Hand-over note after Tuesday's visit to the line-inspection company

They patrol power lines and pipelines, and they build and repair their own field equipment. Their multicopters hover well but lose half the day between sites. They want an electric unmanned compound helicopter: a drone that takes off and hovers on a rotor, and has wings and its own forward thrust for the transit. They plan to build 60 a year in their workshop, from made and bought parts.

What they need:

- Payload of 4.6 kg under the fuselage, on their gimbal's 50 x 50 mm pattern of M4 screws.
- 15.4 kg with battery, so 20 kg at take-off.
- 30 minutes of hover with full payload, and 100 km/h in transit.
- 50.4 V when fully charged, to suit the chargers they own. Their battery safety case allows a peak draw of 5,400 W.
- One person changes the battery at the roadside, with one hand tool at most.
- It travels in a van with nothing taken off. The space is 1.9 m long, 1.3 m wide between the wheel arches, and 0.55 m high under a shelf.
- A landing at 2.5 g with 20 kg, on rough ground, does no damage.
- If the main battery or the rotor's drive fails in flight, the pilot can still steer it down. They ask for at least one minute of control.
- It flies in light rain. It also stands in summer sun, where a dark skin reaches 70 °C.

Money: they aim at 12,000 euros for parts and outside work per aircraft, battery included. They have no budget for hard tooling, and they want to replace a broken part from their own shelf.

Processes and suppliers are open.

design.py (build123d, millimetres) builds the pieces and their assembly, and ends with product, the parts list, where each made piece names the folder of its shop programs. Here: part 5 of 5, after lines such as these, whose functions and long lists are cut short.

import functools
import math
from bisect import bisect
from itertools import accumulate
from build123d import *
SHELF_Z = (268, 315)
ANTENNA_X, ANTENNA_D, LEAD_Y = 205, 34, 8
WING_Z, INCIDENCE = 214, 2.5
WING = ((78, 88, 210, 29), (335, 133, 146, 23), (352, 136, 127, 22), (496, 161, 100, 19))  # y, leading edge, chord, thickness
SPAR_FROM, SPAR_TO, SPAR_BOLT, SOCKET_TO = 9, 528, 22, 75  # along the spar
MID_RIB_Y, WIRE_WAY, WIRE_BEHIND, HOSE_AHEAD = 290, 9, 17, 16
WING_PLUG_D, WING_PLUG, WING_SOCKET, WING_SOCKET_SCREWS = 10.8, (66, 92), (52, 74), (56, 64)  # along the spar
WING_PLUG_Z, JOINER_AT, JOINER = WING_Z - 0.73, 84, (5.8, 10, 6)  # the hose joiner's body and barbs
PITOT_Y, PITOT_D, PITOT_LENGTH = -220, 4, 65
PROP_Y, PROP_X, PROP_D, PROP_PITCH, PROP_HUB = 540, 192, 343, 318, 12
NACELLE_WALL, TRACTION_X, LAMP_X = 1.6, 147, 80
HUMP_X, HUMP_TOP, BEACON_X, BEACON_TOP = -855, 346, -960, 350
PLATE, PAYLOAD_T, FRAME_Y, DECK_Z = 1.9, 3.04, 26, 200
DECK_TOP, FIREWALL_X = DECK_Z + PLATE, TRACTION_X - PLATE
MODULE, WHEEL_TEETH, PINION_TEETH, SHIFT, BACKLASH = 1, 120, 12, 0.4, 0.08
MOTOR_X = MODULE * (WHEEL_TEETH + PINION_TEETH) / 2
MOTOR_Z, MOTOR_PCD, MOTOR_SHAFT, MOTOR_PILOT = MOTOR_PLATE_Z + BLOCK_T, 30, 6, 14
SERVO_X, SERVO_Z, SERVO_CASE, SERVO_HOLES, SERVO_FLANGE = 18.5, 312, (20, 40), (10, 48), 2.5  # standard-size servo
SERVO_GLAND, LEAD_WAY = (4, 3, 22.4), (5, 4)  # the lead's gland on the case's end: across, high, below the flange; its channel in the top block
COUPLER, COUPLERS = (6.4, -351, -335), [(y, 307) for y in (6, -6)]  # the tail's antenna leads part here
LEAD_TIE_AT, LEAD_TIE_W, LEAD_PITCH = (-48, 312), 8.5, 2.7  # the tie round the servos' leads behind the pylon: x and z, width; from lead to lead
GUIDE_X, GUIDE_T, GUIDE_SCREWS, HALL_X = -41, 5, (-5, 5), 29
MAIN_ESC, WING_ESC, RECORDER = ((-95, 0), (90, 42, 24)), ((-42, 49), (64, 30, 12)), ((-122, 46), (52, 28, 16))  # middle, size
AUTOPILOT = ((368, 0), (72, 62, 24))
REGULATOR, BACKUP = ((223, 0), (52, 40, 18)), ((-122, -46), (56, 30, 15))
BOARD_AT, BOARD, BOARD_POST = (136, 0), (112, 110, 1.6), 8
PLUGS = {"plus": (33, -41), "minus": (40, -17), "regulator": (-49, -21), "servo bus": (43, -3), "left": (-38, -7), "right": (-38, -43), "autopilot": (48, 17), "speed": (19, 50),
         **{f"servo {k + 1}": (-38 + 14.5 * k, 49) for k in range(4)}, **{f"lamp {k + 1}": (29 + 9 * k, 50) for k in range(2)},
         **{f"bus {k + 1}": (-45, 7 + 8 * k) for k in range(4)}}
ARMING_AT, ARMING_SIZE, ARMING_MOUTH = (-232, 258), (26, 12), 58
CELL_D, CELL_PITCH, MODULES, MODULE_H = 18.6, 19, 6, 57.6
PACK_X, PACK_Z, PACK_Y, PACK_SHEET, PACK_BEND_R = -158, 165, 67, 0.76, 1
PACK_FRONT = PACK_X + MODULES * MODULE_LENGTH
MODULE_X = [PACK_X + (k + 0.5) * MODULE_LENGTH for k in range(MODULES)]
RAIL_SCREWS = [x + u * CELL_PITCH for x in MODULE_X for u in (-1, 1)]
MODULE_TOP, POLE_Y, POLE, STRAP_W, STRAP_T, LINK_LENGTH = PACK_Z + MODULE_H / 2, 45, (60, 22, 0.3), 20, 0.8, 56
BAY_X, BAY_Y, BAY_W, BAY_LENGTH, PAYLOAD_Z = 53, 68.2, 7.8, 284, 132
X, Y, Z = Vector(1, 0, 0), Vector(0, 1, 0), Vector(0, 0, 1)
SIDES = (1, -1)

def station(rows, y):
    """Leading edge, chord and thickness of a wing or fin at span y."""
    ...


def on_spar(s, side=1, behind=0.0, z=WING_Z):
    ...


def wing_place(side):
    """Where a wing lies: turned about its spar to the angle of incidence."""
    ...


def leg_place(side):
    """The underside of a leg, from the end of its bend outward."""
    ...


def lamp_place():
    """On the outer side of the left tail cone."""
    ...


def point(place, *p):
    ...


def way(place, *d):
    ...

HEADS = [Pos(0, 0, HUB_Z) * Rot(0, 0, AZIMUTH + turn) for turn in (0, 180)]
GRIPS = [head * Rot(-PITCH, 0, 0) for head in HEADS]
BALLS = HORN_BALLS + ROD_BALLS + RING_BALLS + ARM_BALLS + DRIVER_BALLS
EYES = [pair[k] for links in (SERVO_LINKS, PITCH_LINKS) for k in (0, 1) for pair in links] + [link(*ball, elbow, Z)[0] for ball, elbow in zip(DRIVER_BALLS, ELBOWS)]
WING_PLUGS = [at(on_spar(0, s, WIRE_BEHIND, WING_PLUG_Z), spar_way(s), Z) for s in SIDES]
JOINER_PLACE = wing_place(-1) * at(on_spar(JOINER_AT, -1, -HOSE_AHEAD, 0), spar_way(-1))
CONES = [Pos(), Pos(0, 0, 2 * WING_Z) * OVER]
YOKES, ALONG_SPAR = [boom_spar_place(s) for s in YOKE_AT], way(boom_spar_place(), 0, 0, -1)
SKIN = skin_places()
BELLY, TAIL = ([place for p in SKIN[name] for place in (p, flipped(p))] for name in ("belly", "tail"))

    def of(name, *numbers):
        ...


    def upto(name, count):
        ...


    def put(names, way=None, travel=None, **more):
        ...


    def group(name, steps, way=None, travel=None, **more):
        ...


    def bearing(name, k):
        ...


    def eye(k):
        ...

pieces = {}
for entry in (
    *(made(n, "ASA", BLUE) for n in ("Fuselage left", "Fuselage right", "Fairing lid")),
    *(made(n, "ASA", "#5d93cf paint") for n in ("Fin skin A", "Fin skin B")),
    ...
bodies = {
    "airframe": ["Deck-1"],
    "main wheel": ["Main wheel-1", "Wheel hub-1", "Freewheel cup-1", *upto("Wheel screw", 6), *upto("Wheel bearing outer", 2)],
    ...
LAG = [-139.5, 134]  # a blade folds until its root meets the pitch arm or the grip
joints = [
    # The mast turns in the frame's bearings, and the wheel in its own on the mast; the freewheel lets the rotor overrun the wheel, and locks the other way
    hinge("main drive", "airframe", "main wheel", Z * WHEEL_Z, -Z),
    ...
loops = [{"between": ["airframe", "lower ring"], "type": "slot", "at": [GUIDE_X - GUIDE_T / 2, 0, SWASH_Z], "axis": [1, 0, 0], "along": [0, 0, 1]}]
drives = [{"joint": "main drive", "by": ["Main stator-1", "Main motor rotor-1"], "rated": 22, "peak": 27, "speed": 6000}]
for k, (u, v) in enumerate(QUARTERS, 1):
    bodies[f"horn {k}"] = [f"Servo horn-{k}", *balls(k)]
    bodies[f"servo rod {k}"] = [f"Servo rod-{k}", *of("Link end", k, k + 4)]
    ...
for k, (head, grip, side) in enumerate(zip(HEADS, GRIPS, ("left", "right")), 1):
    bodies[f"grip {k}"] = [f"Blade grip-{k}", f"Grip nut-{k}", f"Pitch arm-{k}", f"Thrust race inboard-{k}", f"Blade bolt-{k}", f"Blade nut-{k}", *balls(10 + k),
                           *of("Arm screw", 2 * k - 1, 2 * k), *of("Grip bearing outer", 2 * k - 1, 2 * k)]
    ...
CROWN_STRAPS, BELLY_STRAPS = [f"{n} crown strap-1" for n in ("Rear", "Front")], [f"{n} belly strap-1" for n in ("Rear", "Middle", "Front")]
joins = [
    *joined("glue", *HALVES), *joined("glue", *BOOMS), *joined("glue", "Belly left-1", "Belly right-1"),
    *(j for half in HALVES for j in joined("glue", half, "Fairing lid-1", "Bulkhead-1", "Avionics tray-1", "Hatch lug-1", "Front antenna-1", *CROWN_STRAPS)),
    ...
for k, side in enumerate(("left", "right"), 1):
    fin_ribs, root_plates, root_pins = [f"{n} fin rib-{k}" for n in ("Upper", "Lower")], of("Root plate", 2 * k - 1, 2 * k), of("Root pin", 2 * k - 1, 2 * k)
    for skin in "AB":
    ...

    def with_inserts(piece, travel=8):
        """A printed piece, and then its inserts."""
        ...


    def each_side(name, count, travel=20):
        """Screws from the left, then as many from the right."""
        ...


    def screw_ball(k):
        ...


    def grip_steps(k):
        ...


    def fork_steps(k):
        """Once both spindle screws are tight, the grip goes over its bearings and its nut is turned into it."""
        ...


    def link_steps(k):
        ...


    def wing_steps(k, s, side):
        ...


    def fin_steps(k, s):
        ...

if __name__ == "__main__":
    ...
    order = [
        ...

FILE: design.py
        *group("boom", [put("Boom left-1"), *group("tail plug", with_inserts("Tail plug"), -Y, 50),
                        *group("spigot", [put("Boom spigot-1"), put(upto("Antenna coupler", 2), X, 14)], -Y, 80),
                        put(["Front former-1", "Rear former-1"], -Y, 80), put("Boom spar-1", ALONG_SPAR, 540), put("Boom right-1", -Y, 50),
                        put("Boom yoke-2", ALONG_SPAR, 130), put("Boom yoke-1", ALONG_SPAR, 20),
                        *group("hump", [put("Antenna hump-1"), put("Rear antenna-1", -Z, 30)], Z, 30), *group("cap", [put("Antenna cap-1"), put("Modem antenna-1", -Z, 30)], Z, 30)], -X, 280),
        put(upto("Boom bolt", 4), Y, 100), *(put(f"Blanking plug-{k}", p.z_dir, 8) for k, p in enumerate(SKIN["access"], 1)),
        *group("legs", [put("Leg bow-1"), *(put(f"Foot-{k}", way(leg_place(s), 0, s, 0), 35) for k, s in enumerate(SIDES, 1)), put("Keel-1", -Z, 20)], -Z, 20),
        put(upto("Leg bolt", 4), -Z, 25),
        *group("tail", [put("Tail saddle-1"), *fin_steps(1, 1), *fin_steps(2, -1)], -Z, 40), put(upto("Tail screw", 4), TAIL[0].z_dir, 16),
        *(put(eye(4 + k), way(EYES[k - 1], 1, 0, 0), 14) for k in range(1, 5)),
        *group("swashplate", [put("Upper ring-1"), put(["Swash ball-1", "Swash ball seat-1"], Z, 12), *(step for k in (9, 10, 13, 14) for step in (put(eye(k), BALLS[k - 1][1], 5), screw_ball(k))),
                              *(put(f"{n}-{k}", way(EYES[11 + k], 1, 0, 0), 10) for k in (1, 2) for n in ("Driver stud", "Driver knuckle")),
                              *group("lower ring", [put("Lower ring-1"), put(bearing("Swash bearing", 1), Z, 20)], -Z, 25)], Z, 75),
        *(screw_ball(k) for k in (5, 6, 7, 8)), put("Guide pin-1", -X, 22),
        *group("head", [put("Rotor hub-1"), put("Spindle-1", way(HEADS[0], 1, 0, 0), 90), *grip_steps(1), *grip_steps(2), *fork_steps(1), *fork_steps(2)], Z, 40),
        put("Hub bolt-1", way(HEADS[0], 0, 1, 0), 34), put("Hub nut-1", way(HEADS[0], 0, -1, 0), 10), *link_steps(1), *link_steps(2),
        *wing_steps(1, 1, "left"), *wing_steps(2, -1, "right"), put(upto("Spar bolt", 2), -Z, 28), put("Payload plate-1", -Z, 10), put(upto("Payload screw", 4), -Z, 16),
        *group("lower nose", [put("Lower nose-1"), *(step for n in ("Nose post", "Camera post") for step in group(n, with_inserts(n), Z, 70)),
                              put("Camera blister-1", -Z, 20), put("Camera-1", SKIN["camera"].z_dir, 25)], -Z, 80),
        put(upto("Lower nose screw", 2), Z, 10),

        *group("battery", [put("Pack floor-1"), put("Pack liner-1", Z, 5), *(put([f"Cell module-{k}", *of("Module pole", 2 * k - 1, 2 * k)], Z, 10) for k in range(1, MODULES + 1)),
                           put([*upto("Module link", MODULES - 1), "Plus strap-1", "Minus strap-1", "Return strap-1"], Z, 45),
                           *group("pack cover", [put("Pack cover-1"), put("Pack liner-2", -Z, 65)], Z, 65),
                           *group("rear cap", [*with_inserts("Pack rear cap"), put("Pack plug-1", X, 25)], -X, 10),
                           *group("front cap", [*with_inserts("Pack front cap"), *each_side("Latch insert", 1), put("Pack manager-1", -X, 45), put("Pack display-1", Z, 5)], X, 16),
                           *each_side("Pack rail", 1), *each_side("Rail screw", len(RAIL_SCREWS) + 2)], X, 690),
        *group("latch", [put("Handle bar-1"), put("Latch arm left-1", Y, 20), put("Latch arm right-1", -Y, 20), *each_side("Handle screw", 1)], path=[[0, 0, -4], [90, 0, 0]]),
        *each_side("Latch washer", 1, 3), *each_side("Latch bush", 1, 7), *each_side("Latch screw", 1),
        *group("hatch", [put("Nose hatch-1"), put("Hatch tongue-1", (-1, 0, -0.3), 30)], path=[[14, 0, 0], [100, 0, 100]]), put("Hatch screw-1", SKIN["hatch"].z_dir, 10),
        *group("belly", [put("Belly left-1"), put(BELLY_STRAPS, -Y, 20), put("Belly right-1", -Y, 20)], (-0.5, 0, -0.85), 260), *(put(f"Belly screw-{k}", p.z_dir, 10) for k, p in enumerate(BELLY, 1)),
        put(["Propeller left-1", "Propeller right-1"], X, 30), put(upto("Propeller washer", 2), X, 16), put(upto("Propeller nut", 2), X, 16),
        *(step for k, grip in enumerate(GRIPS, 1) for step in (
            *group(f"blade {k}", [put(f"Main blade-{k}"), put(f"Root plate-{2 * k - 1}", way(grip, 0, 0, 1), 5), put([f"Root plate-{2 * k}", f"Nose rod-{k}"], way(grip, 0, 0, -1), 10),
                                  put([f"Blade bush-{k}", *of("Root pin", 2 * k - 1, 2 * k)], way(grip, 0, 0, 1), 16)], way(grip, 1, 0, 0), 50),
            put(f"Blade bolt-{k}", way(grip, 0, 0, 1), 40), put(f"Blade nut-{k}", way(grip, 0, 0, -1), 14))),
        put("Arming plug-1", Y, 30),
    ]

    def lead(d, colour, *corners):
        """A cable on the airframe from corner to corner."""
        corners = [Vector(p) for p in corners]
        runs = [b - a for a, b in zip(corners, corners[1:])]
        needs = [0, *(4 * d * math.tan(math.radians(a.get_angle(b)) / 2) for a, b in zip(runs, runs[1:])), 0]
        fits = [min(1, 0.98 * run.length / max(a + b, 1)) for run, a, b in zip(runs, needs, needs[1:])]
        cuts = [0, *(need * min(a, b) for need, a, b in zip(needs[1:], fits, fits[1:])), 0]
        ends = [(p, run.normalized()) for a, b, run, u, v in zip(corners, corners[1:], runs, cuts, cuts[1:]) for p in (a + run.normalized() * u, b - run.normalized() * v)]
        return {"d": d, "finish": colour if "hose" in colour else f"{colour} rubber", "through": [["airframe", list(p), list(heading)] for p, heading in ends]}

    def plug(name, rise, dy=0.0):
        """Up out of a plug of the main board."""
        x, y, z = BOARD_AT[0] + PLUGS[name][0], PLUGS[name][1] + dy, DECK_TOP + BOARD_POST + BOARD[2]
        return [(x, y, z), (x, y, z + rise)]

    def to_autopilot(x, side, y):
        """Down beside the battery, through the bulkhead's lower window, into the autopilot's rear face."""
        return [(x, side * 78, 214), (x, side * 79, 112), (x + 24, side * y, 66), (AUTOPILOT[0][0] - AUTOPILOT[1][0] / 2, side * y, 66)]

    def along_spar(side, behind):
        """From a wing's plug to its nacelle."""
        return [on_spar(s, side, behind, WING_Z - 0.5) for s in (WING_PLUG[1], SPAR_TO - 4)]

    def tied(x0, x1, y, z):
        """Under the gear case, through both ties on a side plate."""
        return [(x0, y, z), (x1, y, z)]

    def up_pylon(side, place, top):
        """Clear of the motor: under the gear case, then up behind the pylon through the lead tie; place counts outward in the bundle."""
        y, out = side * 24.6, place * LEAD_PITCH
        x = LEAD_TIE_AT[0] + LEAD_PITCH - out
        return [*tied(60, -65 - out, y, 244 - out), (-65 - out, y, 282 + out / 2), (x, y, 298 + out / 2), (x, y, top)]

    # Rails
    #   39 to 50.4 V, up to 68 A in hover, 140 A peak (5.4 kW on a spent pack): six modules in series by their links; plus from the rear one's strap, minus from the front one's
    #       through the pack manager (150 A, with fuse and main switch) and back by the return strap; pack plug and socket, arming plug (160 A each); 16 mm2 to the
    #       main controller's terminals, which takes 80 A. From those terminals 6 mm2 to the main board's M5 terminals (85 A) and shunt, and from there
    #       26 A peak (1,000 W on a spent pack) through a fuse and an XT60 to each traction controller, and 6 A to the servo regulator
    #   8.4 V, 25 A, 50 A peak: the servo regulator, which falls back on the backup battery; through an XT60 to the main board, and through a 7 A fuse and
    #       an 8.5 A plug to each servo (5.7 A at stall, 23 A for all four). The autopilot switches the backup battery in for flight
    #       by its switch lead, and the regulator keeps it charged
    #   8 V, 2 x 5 A, of which 1.3 A are used: two regulators on the main board and the servo rail, joined by diodes, for autopilot, recorder and the fused lamps;
    #       the autopilot feeds camera and antennas. If the pack trips, servos and autopilot fly the autorotation on the backup battery
    #   5 V, 0.1 A: a regulator on the main board, for speed sensor and current amplifier
    # Drivers and inputs
    #   main motor: main controller, three leads of 4 mm2; traction motors: their controllers, 3 x 1.5 mm2 through the wing's plug and along its spar; no brakes, no encoders
    #   servos 1 to 4: the autopilot's four PWM outputs, through the main board; speed sensor and shunt: its inputs; controllers and recorder: CAN
    #   stop: the autopilot's flight termination drops the RUN line of the three controllers and leaves the servos alive; the arming plug, pulled from outside, parts the pack from everything
    SOCKET_X, ESC_X, WING_ESC_X = PACK_X - 30, MAIN_ESC[0][0] + MAIN_ESC[1][0] / 2, WING_ESC[0][0] + WING_ESC[1][0] / 2
    ESC_TOP, REGULATOR_TOP, GLAND_Z = DECK_TOP + MAIN_ESC[1][2], DECK_TOP + REGULATOR[1][2], SERVO_Z + SERVO_CASE[1] / 2 + SERVO_GLAND[1]
    gland = lambda u, v: [(u * SERVO_X, v * (FRAME_Y + PLATE - SERVO_GLAND[2]), z) for z in (GLAND_Z + 12, GLAND_Z)]
    HOSE_X = station(WING, -PITOT_Y)[1] - 22
    cables = [
        *(lead(7, colour, (PACK_X - 2, y, 182), (PACK_X - STRAP_T, y, 182)) for colour, y in (("red", -7), ("black", 7))),
        *(lead(7, "black", (PACK_FRONT + STRAP_T, y, PACK_Z), (321, y, PACK_Z)) for y in (-8, 8)),
        # a flat ribbon with the cells' balance taps and thermistors
        lead(0.3, "orange", (MODULE_X[0], -18, MODULE_TOP + 0.25), (306, -18, MODULE_TOP + 0.25), (314, -18, 186), (321, -18, 186)),
        lead(1.5, "grey", (318, 0, 226.5), (318, 0, 213), (325, 0, 203), (325, 0, 193)),
        lead(7, "red", (SOCKET_X, -7, 182), (-214, -7, 182), (-236, 18, 190), (-236, 44, 214), (-236, 44, ARMING_AT[1] - 8)),
        lead(7, "red", (ARMING_AT[0] + 15, 38, ARMING_AT[1]), (-186, 38, ARMING_AT[1]), (-160, 12, ARMING_AT[1]), (-131, 12, ARMING_AT[1]), (-131, 12, ESC_TOP)),
        lead(7, "black", (SOCKET_X, 7, 182), (-210, 7, 182), (-203, -12, 256), (-131, -12, 256), (-131, -12, ESC_TOP)),
        lead(5, "red", (-123, 12, ESC_TOP), (-123, 12, 243.7), (-92, -30.5, 243.7), *tied(-60, 70, -30.5, 243.7), (100, -41, 243.7), *plug("plus", 32)[::-1]),
        lead(5, "black", (-123, -12, ESC_TOP), (-119, -12, 238.3), (-104, -30.5, 238.3), *tied(-60, 84, -30.5, 238.3), (120, -17, 242), *plug("minus", 32)[::-1]),
        *(lead(4, colour, (MOTOR_X + 24.5, out, MOTOR_Z + 4), (108, out, MOTOR_Z + 4), (108, out, 266), (96, y, z), (-16, y, z), (-34, y - 7, z - 23), (ESC_X, y - 7, z - 23))
          for colour, out, y, z in (("yellow", -4.4, 13.6, 240), ("blue", 0, 17.8, 244), ("orange", 4.4, 20, 236))),
        lead(3.5, "red", *plug("regulator", 20), (150, -12, 234), (204, -12, 238), (204, -12, REGULATOR_TOP)),
        lead(5, "red", *plug("servo bus", 32), (212, 6, 243), (212, 6, REGULATOR_TOP)),
        *(lead(2.5, colour, (BACKUP[0][0] + BACKUP[1][0] / 2, y - 46, 210), (-82, y - 46, 210), (-70, y - 46, 240), (40, y - 48, 242), (196 - y, y - 56, 246), (222 - 1.5 * y, -14, 250),
               (222 - 1.5 * y, -14, REGULATOR_TOP)) for colour, y in (("red", 1.3), ("black", -1.3))),
        # the backup battery's switch lead
        lead(2, "grey", (BACKUP[0][0] + BACKUP[1][0] / 2, -52, 210), (-82, -52, 210), (-70, -52, 240), (40, -54, 242), (210, -63, 246), *to_autopilot(233, -1, 26)),
        *(lead(5, "black", *plug(side, 18), (71, s * 41, 232), (27, s * 41, 234), (6, s * 41, 208), (WING_ESC_X, s * 41, 208)) for side, s in (("left", 1), ("right", -1))),
        *(lead(5, "black", (WING_ESC_X, s * 56, 208), point(place, 208 - WING_PLUG_Z, -s * 6.4, 56)) for s, place in zip(SIDES, WING_PLUGS)),
        *(lead(5, "black", *along_spar(s, WIRE_BEHIND - 1), (118, s * (PROP_Y + 25), WING_Z), (TRACTION_X + 1, s * (PROP_Y + 24), WING_Z),
               (TRACTION_X + 4, s * (PROP_Y + 22.5), WING_Z)) for s in SIDES),
        *(lead(2, "grey", *plug(f"lamp {k}", 29), (110, s * 64, 240), *(point(WING_PLUGS[k - 1], up, 0, 65) for up in (27, 7.5))) for k, s in enumerate(SIDES, 1)),
        *(lead(2, "grey", *along_spar(s, WIRE_BEHIND + 2.8), (109, s * (PROP_Y - 2), WING_Z),
               *(point(CONES[k - 1] * Location(lamp_place()), 0, 0, -depth) for depth in (24, 5))) for k, s in enumerate(SIDES, 1)),
        *(lead(2.5, "orange", *plug(f"servo {k}", rise), (x, s * 24.6, 255), *up_pylon(s, 0, 347), (SERVO_X, s * 24.6, 347), *gland(1, s))
          for k, s, rise, x in ((1, 1, 42, 98), (2, -1, 48, 114))),
        *(lead(2.5, "orange", *plug(f"servo {k}", 37), (116, s * 24.6, 249), *up_pylon(s, 1, 320), (LEAD_TIE_AT[0], s * 19, 347), *gland(-1, s)) for k, s in ((3, 1), (4, -1))),
        # the speed sensor's lead is screened, since it lies beside the motor's
        lead(2, "grey", *plug("speed", 33), (130, 24.6, 244), *up_pylon(1, 2, 349.5), (HALL_X, 24.6, 349.5), (HALL_X, 3.5, 349.5)),
        lead(2.5, "violet", *plug("bus 1", 17), (80, -48, 230), (24, -48, 232), (4, -48, 208), (WING_ESC_X, -48, 208)),
        lead(2.5, "violet", *plug("bus 2", 20), (-18, 15, 231), (-34, -2, 217), (ESC_X, -2, 217)),
        lead(2.5, "violet", *plug("bus 3", 17), (76, 48, 230), (24, 48, 232), (4, 48, 208), (WING_ESC_X, 48, 208)),
        lead(2.5, "violet", *plug("bus 4", 26), *tied(70, -62, 29.4, 237.5), (-80, RECORDER[0][1], 212), (RECORDER[0][0] + RECORDER[1][0] / 2, RECORDER[0][1], 212)),
        lead(5, "grey", *plug("autopilot", 52), (210, 64, 262), *to_autopilot(222, 1, 14)),
        lead(2, "black", (ANTENNA_X, LEAD_Y, SHELF_Z[1]), (ANTENNA_X, LEAD_Y, 285), (224, 60, 245), *to_autopilot(229, 1, 20)),
        *(lead(2, "black", (x, LEAD_Y, top), (x, LEAD_Y, 328), (-840, y, 328), (-500, y, z), (COUPLER[1], y, z))
          for (x, top), (y, z) in zip(((HUMP_X, HUMP_TOP - 9.5), (BEACON_X, BEACON_TOP - 6.5)), COUPLERS)),
        *(lead(2, "black", (COUPLER[2], y, z), (-190, y, z), (-180, y, 275), (-125, y, 275), (-96, 29.2, 242.4 - 0.2 * y), *tied(-70, 80, 29.2, 242.4 - 0.2 * y), (120, 42 + y / 3, 252), (200, 60 + y / 3, 244),
               *to_autopilot(236 + y / 3, 1, 26 + y / 3)) for y, z in COUPLERS),
        lead(2, "grey", *(SKIN["camera"].offset(-depth).origin for depth in (20, 34)), (436, 16, 70), (AUTOPILOT[0][0] + AUTOPILOT[1][0] / 2, 16, 70)),
        # the airspeed hose
        lead(2.4, "white silicone hose", *(point(wing_place(-1), HOSE_X, PITOT_Y, z) for z in (10.5, 0)), *(point(JOINER_PLACE, 0, 0, z) for z in (40, JOINER[1] / 2 + JOINER[2]))),
        lead(2.4, "white silicone hose", *(point(JOINER_PLACE, 0, 0, -z) for z in (JOINER[1] / 2 + JOINER[2], 23)), (84, -64, 232), (210, -66, 236), *to_autopilot(226, -1, 20)),
    ]

    servos = lambda *angles: {f"servo {k}": a for k, a in enumerate(angles, 1)}
    spin = lambda driven, free, left, right: {"main drive": 360 * driven, "freewheel": 360 * free, "left propeller": 360 * left, "right propeller": 360 * right}
    product = {
        "name": "GT20 compound helicopter drone",
        "yearly": 60,
        "balances": True,
        "pieces": pieces,
        "bodies": bodies,
        "joins": joins,
        "joints": joints,
        "loops": loops,
        "couples": [{"follows": "main motor", "drive": "main drive", "ratio": -WHEEL_TEETH / PINION_TEETH, "between": ["Pinion-1", "Main wheel-1"]}],
        "stops": [{"joint": "battery latch", "at": 0, "between": ["Latch arm left-1", "Bulkhead-1"]},
                  *({"joint": f"lag {k}", "at": end, "between": [f"Main blade-{k}", f"{stop}-{k}"]} for k in (1, 2) for end, stop in zip(LAG, ("Pitch arm", "Blade grip")))],
        "drives": drives,
        "tools": [{"on": "Payload plate-1", "at": [BAY_X, 0, PAYLOAD_Z - 50], "payload_kg": 4.6}],
        "cables": cables,
        "order": order,
        "show": [{"move": {**spin(0.8, 0, 2.2, 2.2), **servos(-11, -11, -11, -11)}, "seconds": 1.2, "steady": True},
                 {"move": {**spin(1.6, 0, 4.9, 4.9), **servos(16, 16, 16, 16)}, "seconds": 1.2, "steady": True},
                 {"move": {**spin(2.4, 0, 7.6, 7.6), **servos(10, -10, 10, -10)}, "seconds": 1.2, "steady": True},
                 {"move": {**spin(3.2, 0, 10.3, 4.9), **servos(-10, 10, -10, 10)}, "seconds": 1.2, "steady": True},
                 {"move": {**spin(3.2, 0.8, 13, 2), **servos(0, 0, 0, 0)}, "seconds": 1.2, "steady": True}],
        "spec": {"size": [None, None, 493], "grams": 15400, "volts": 50.4, "watts": 5400},
    }
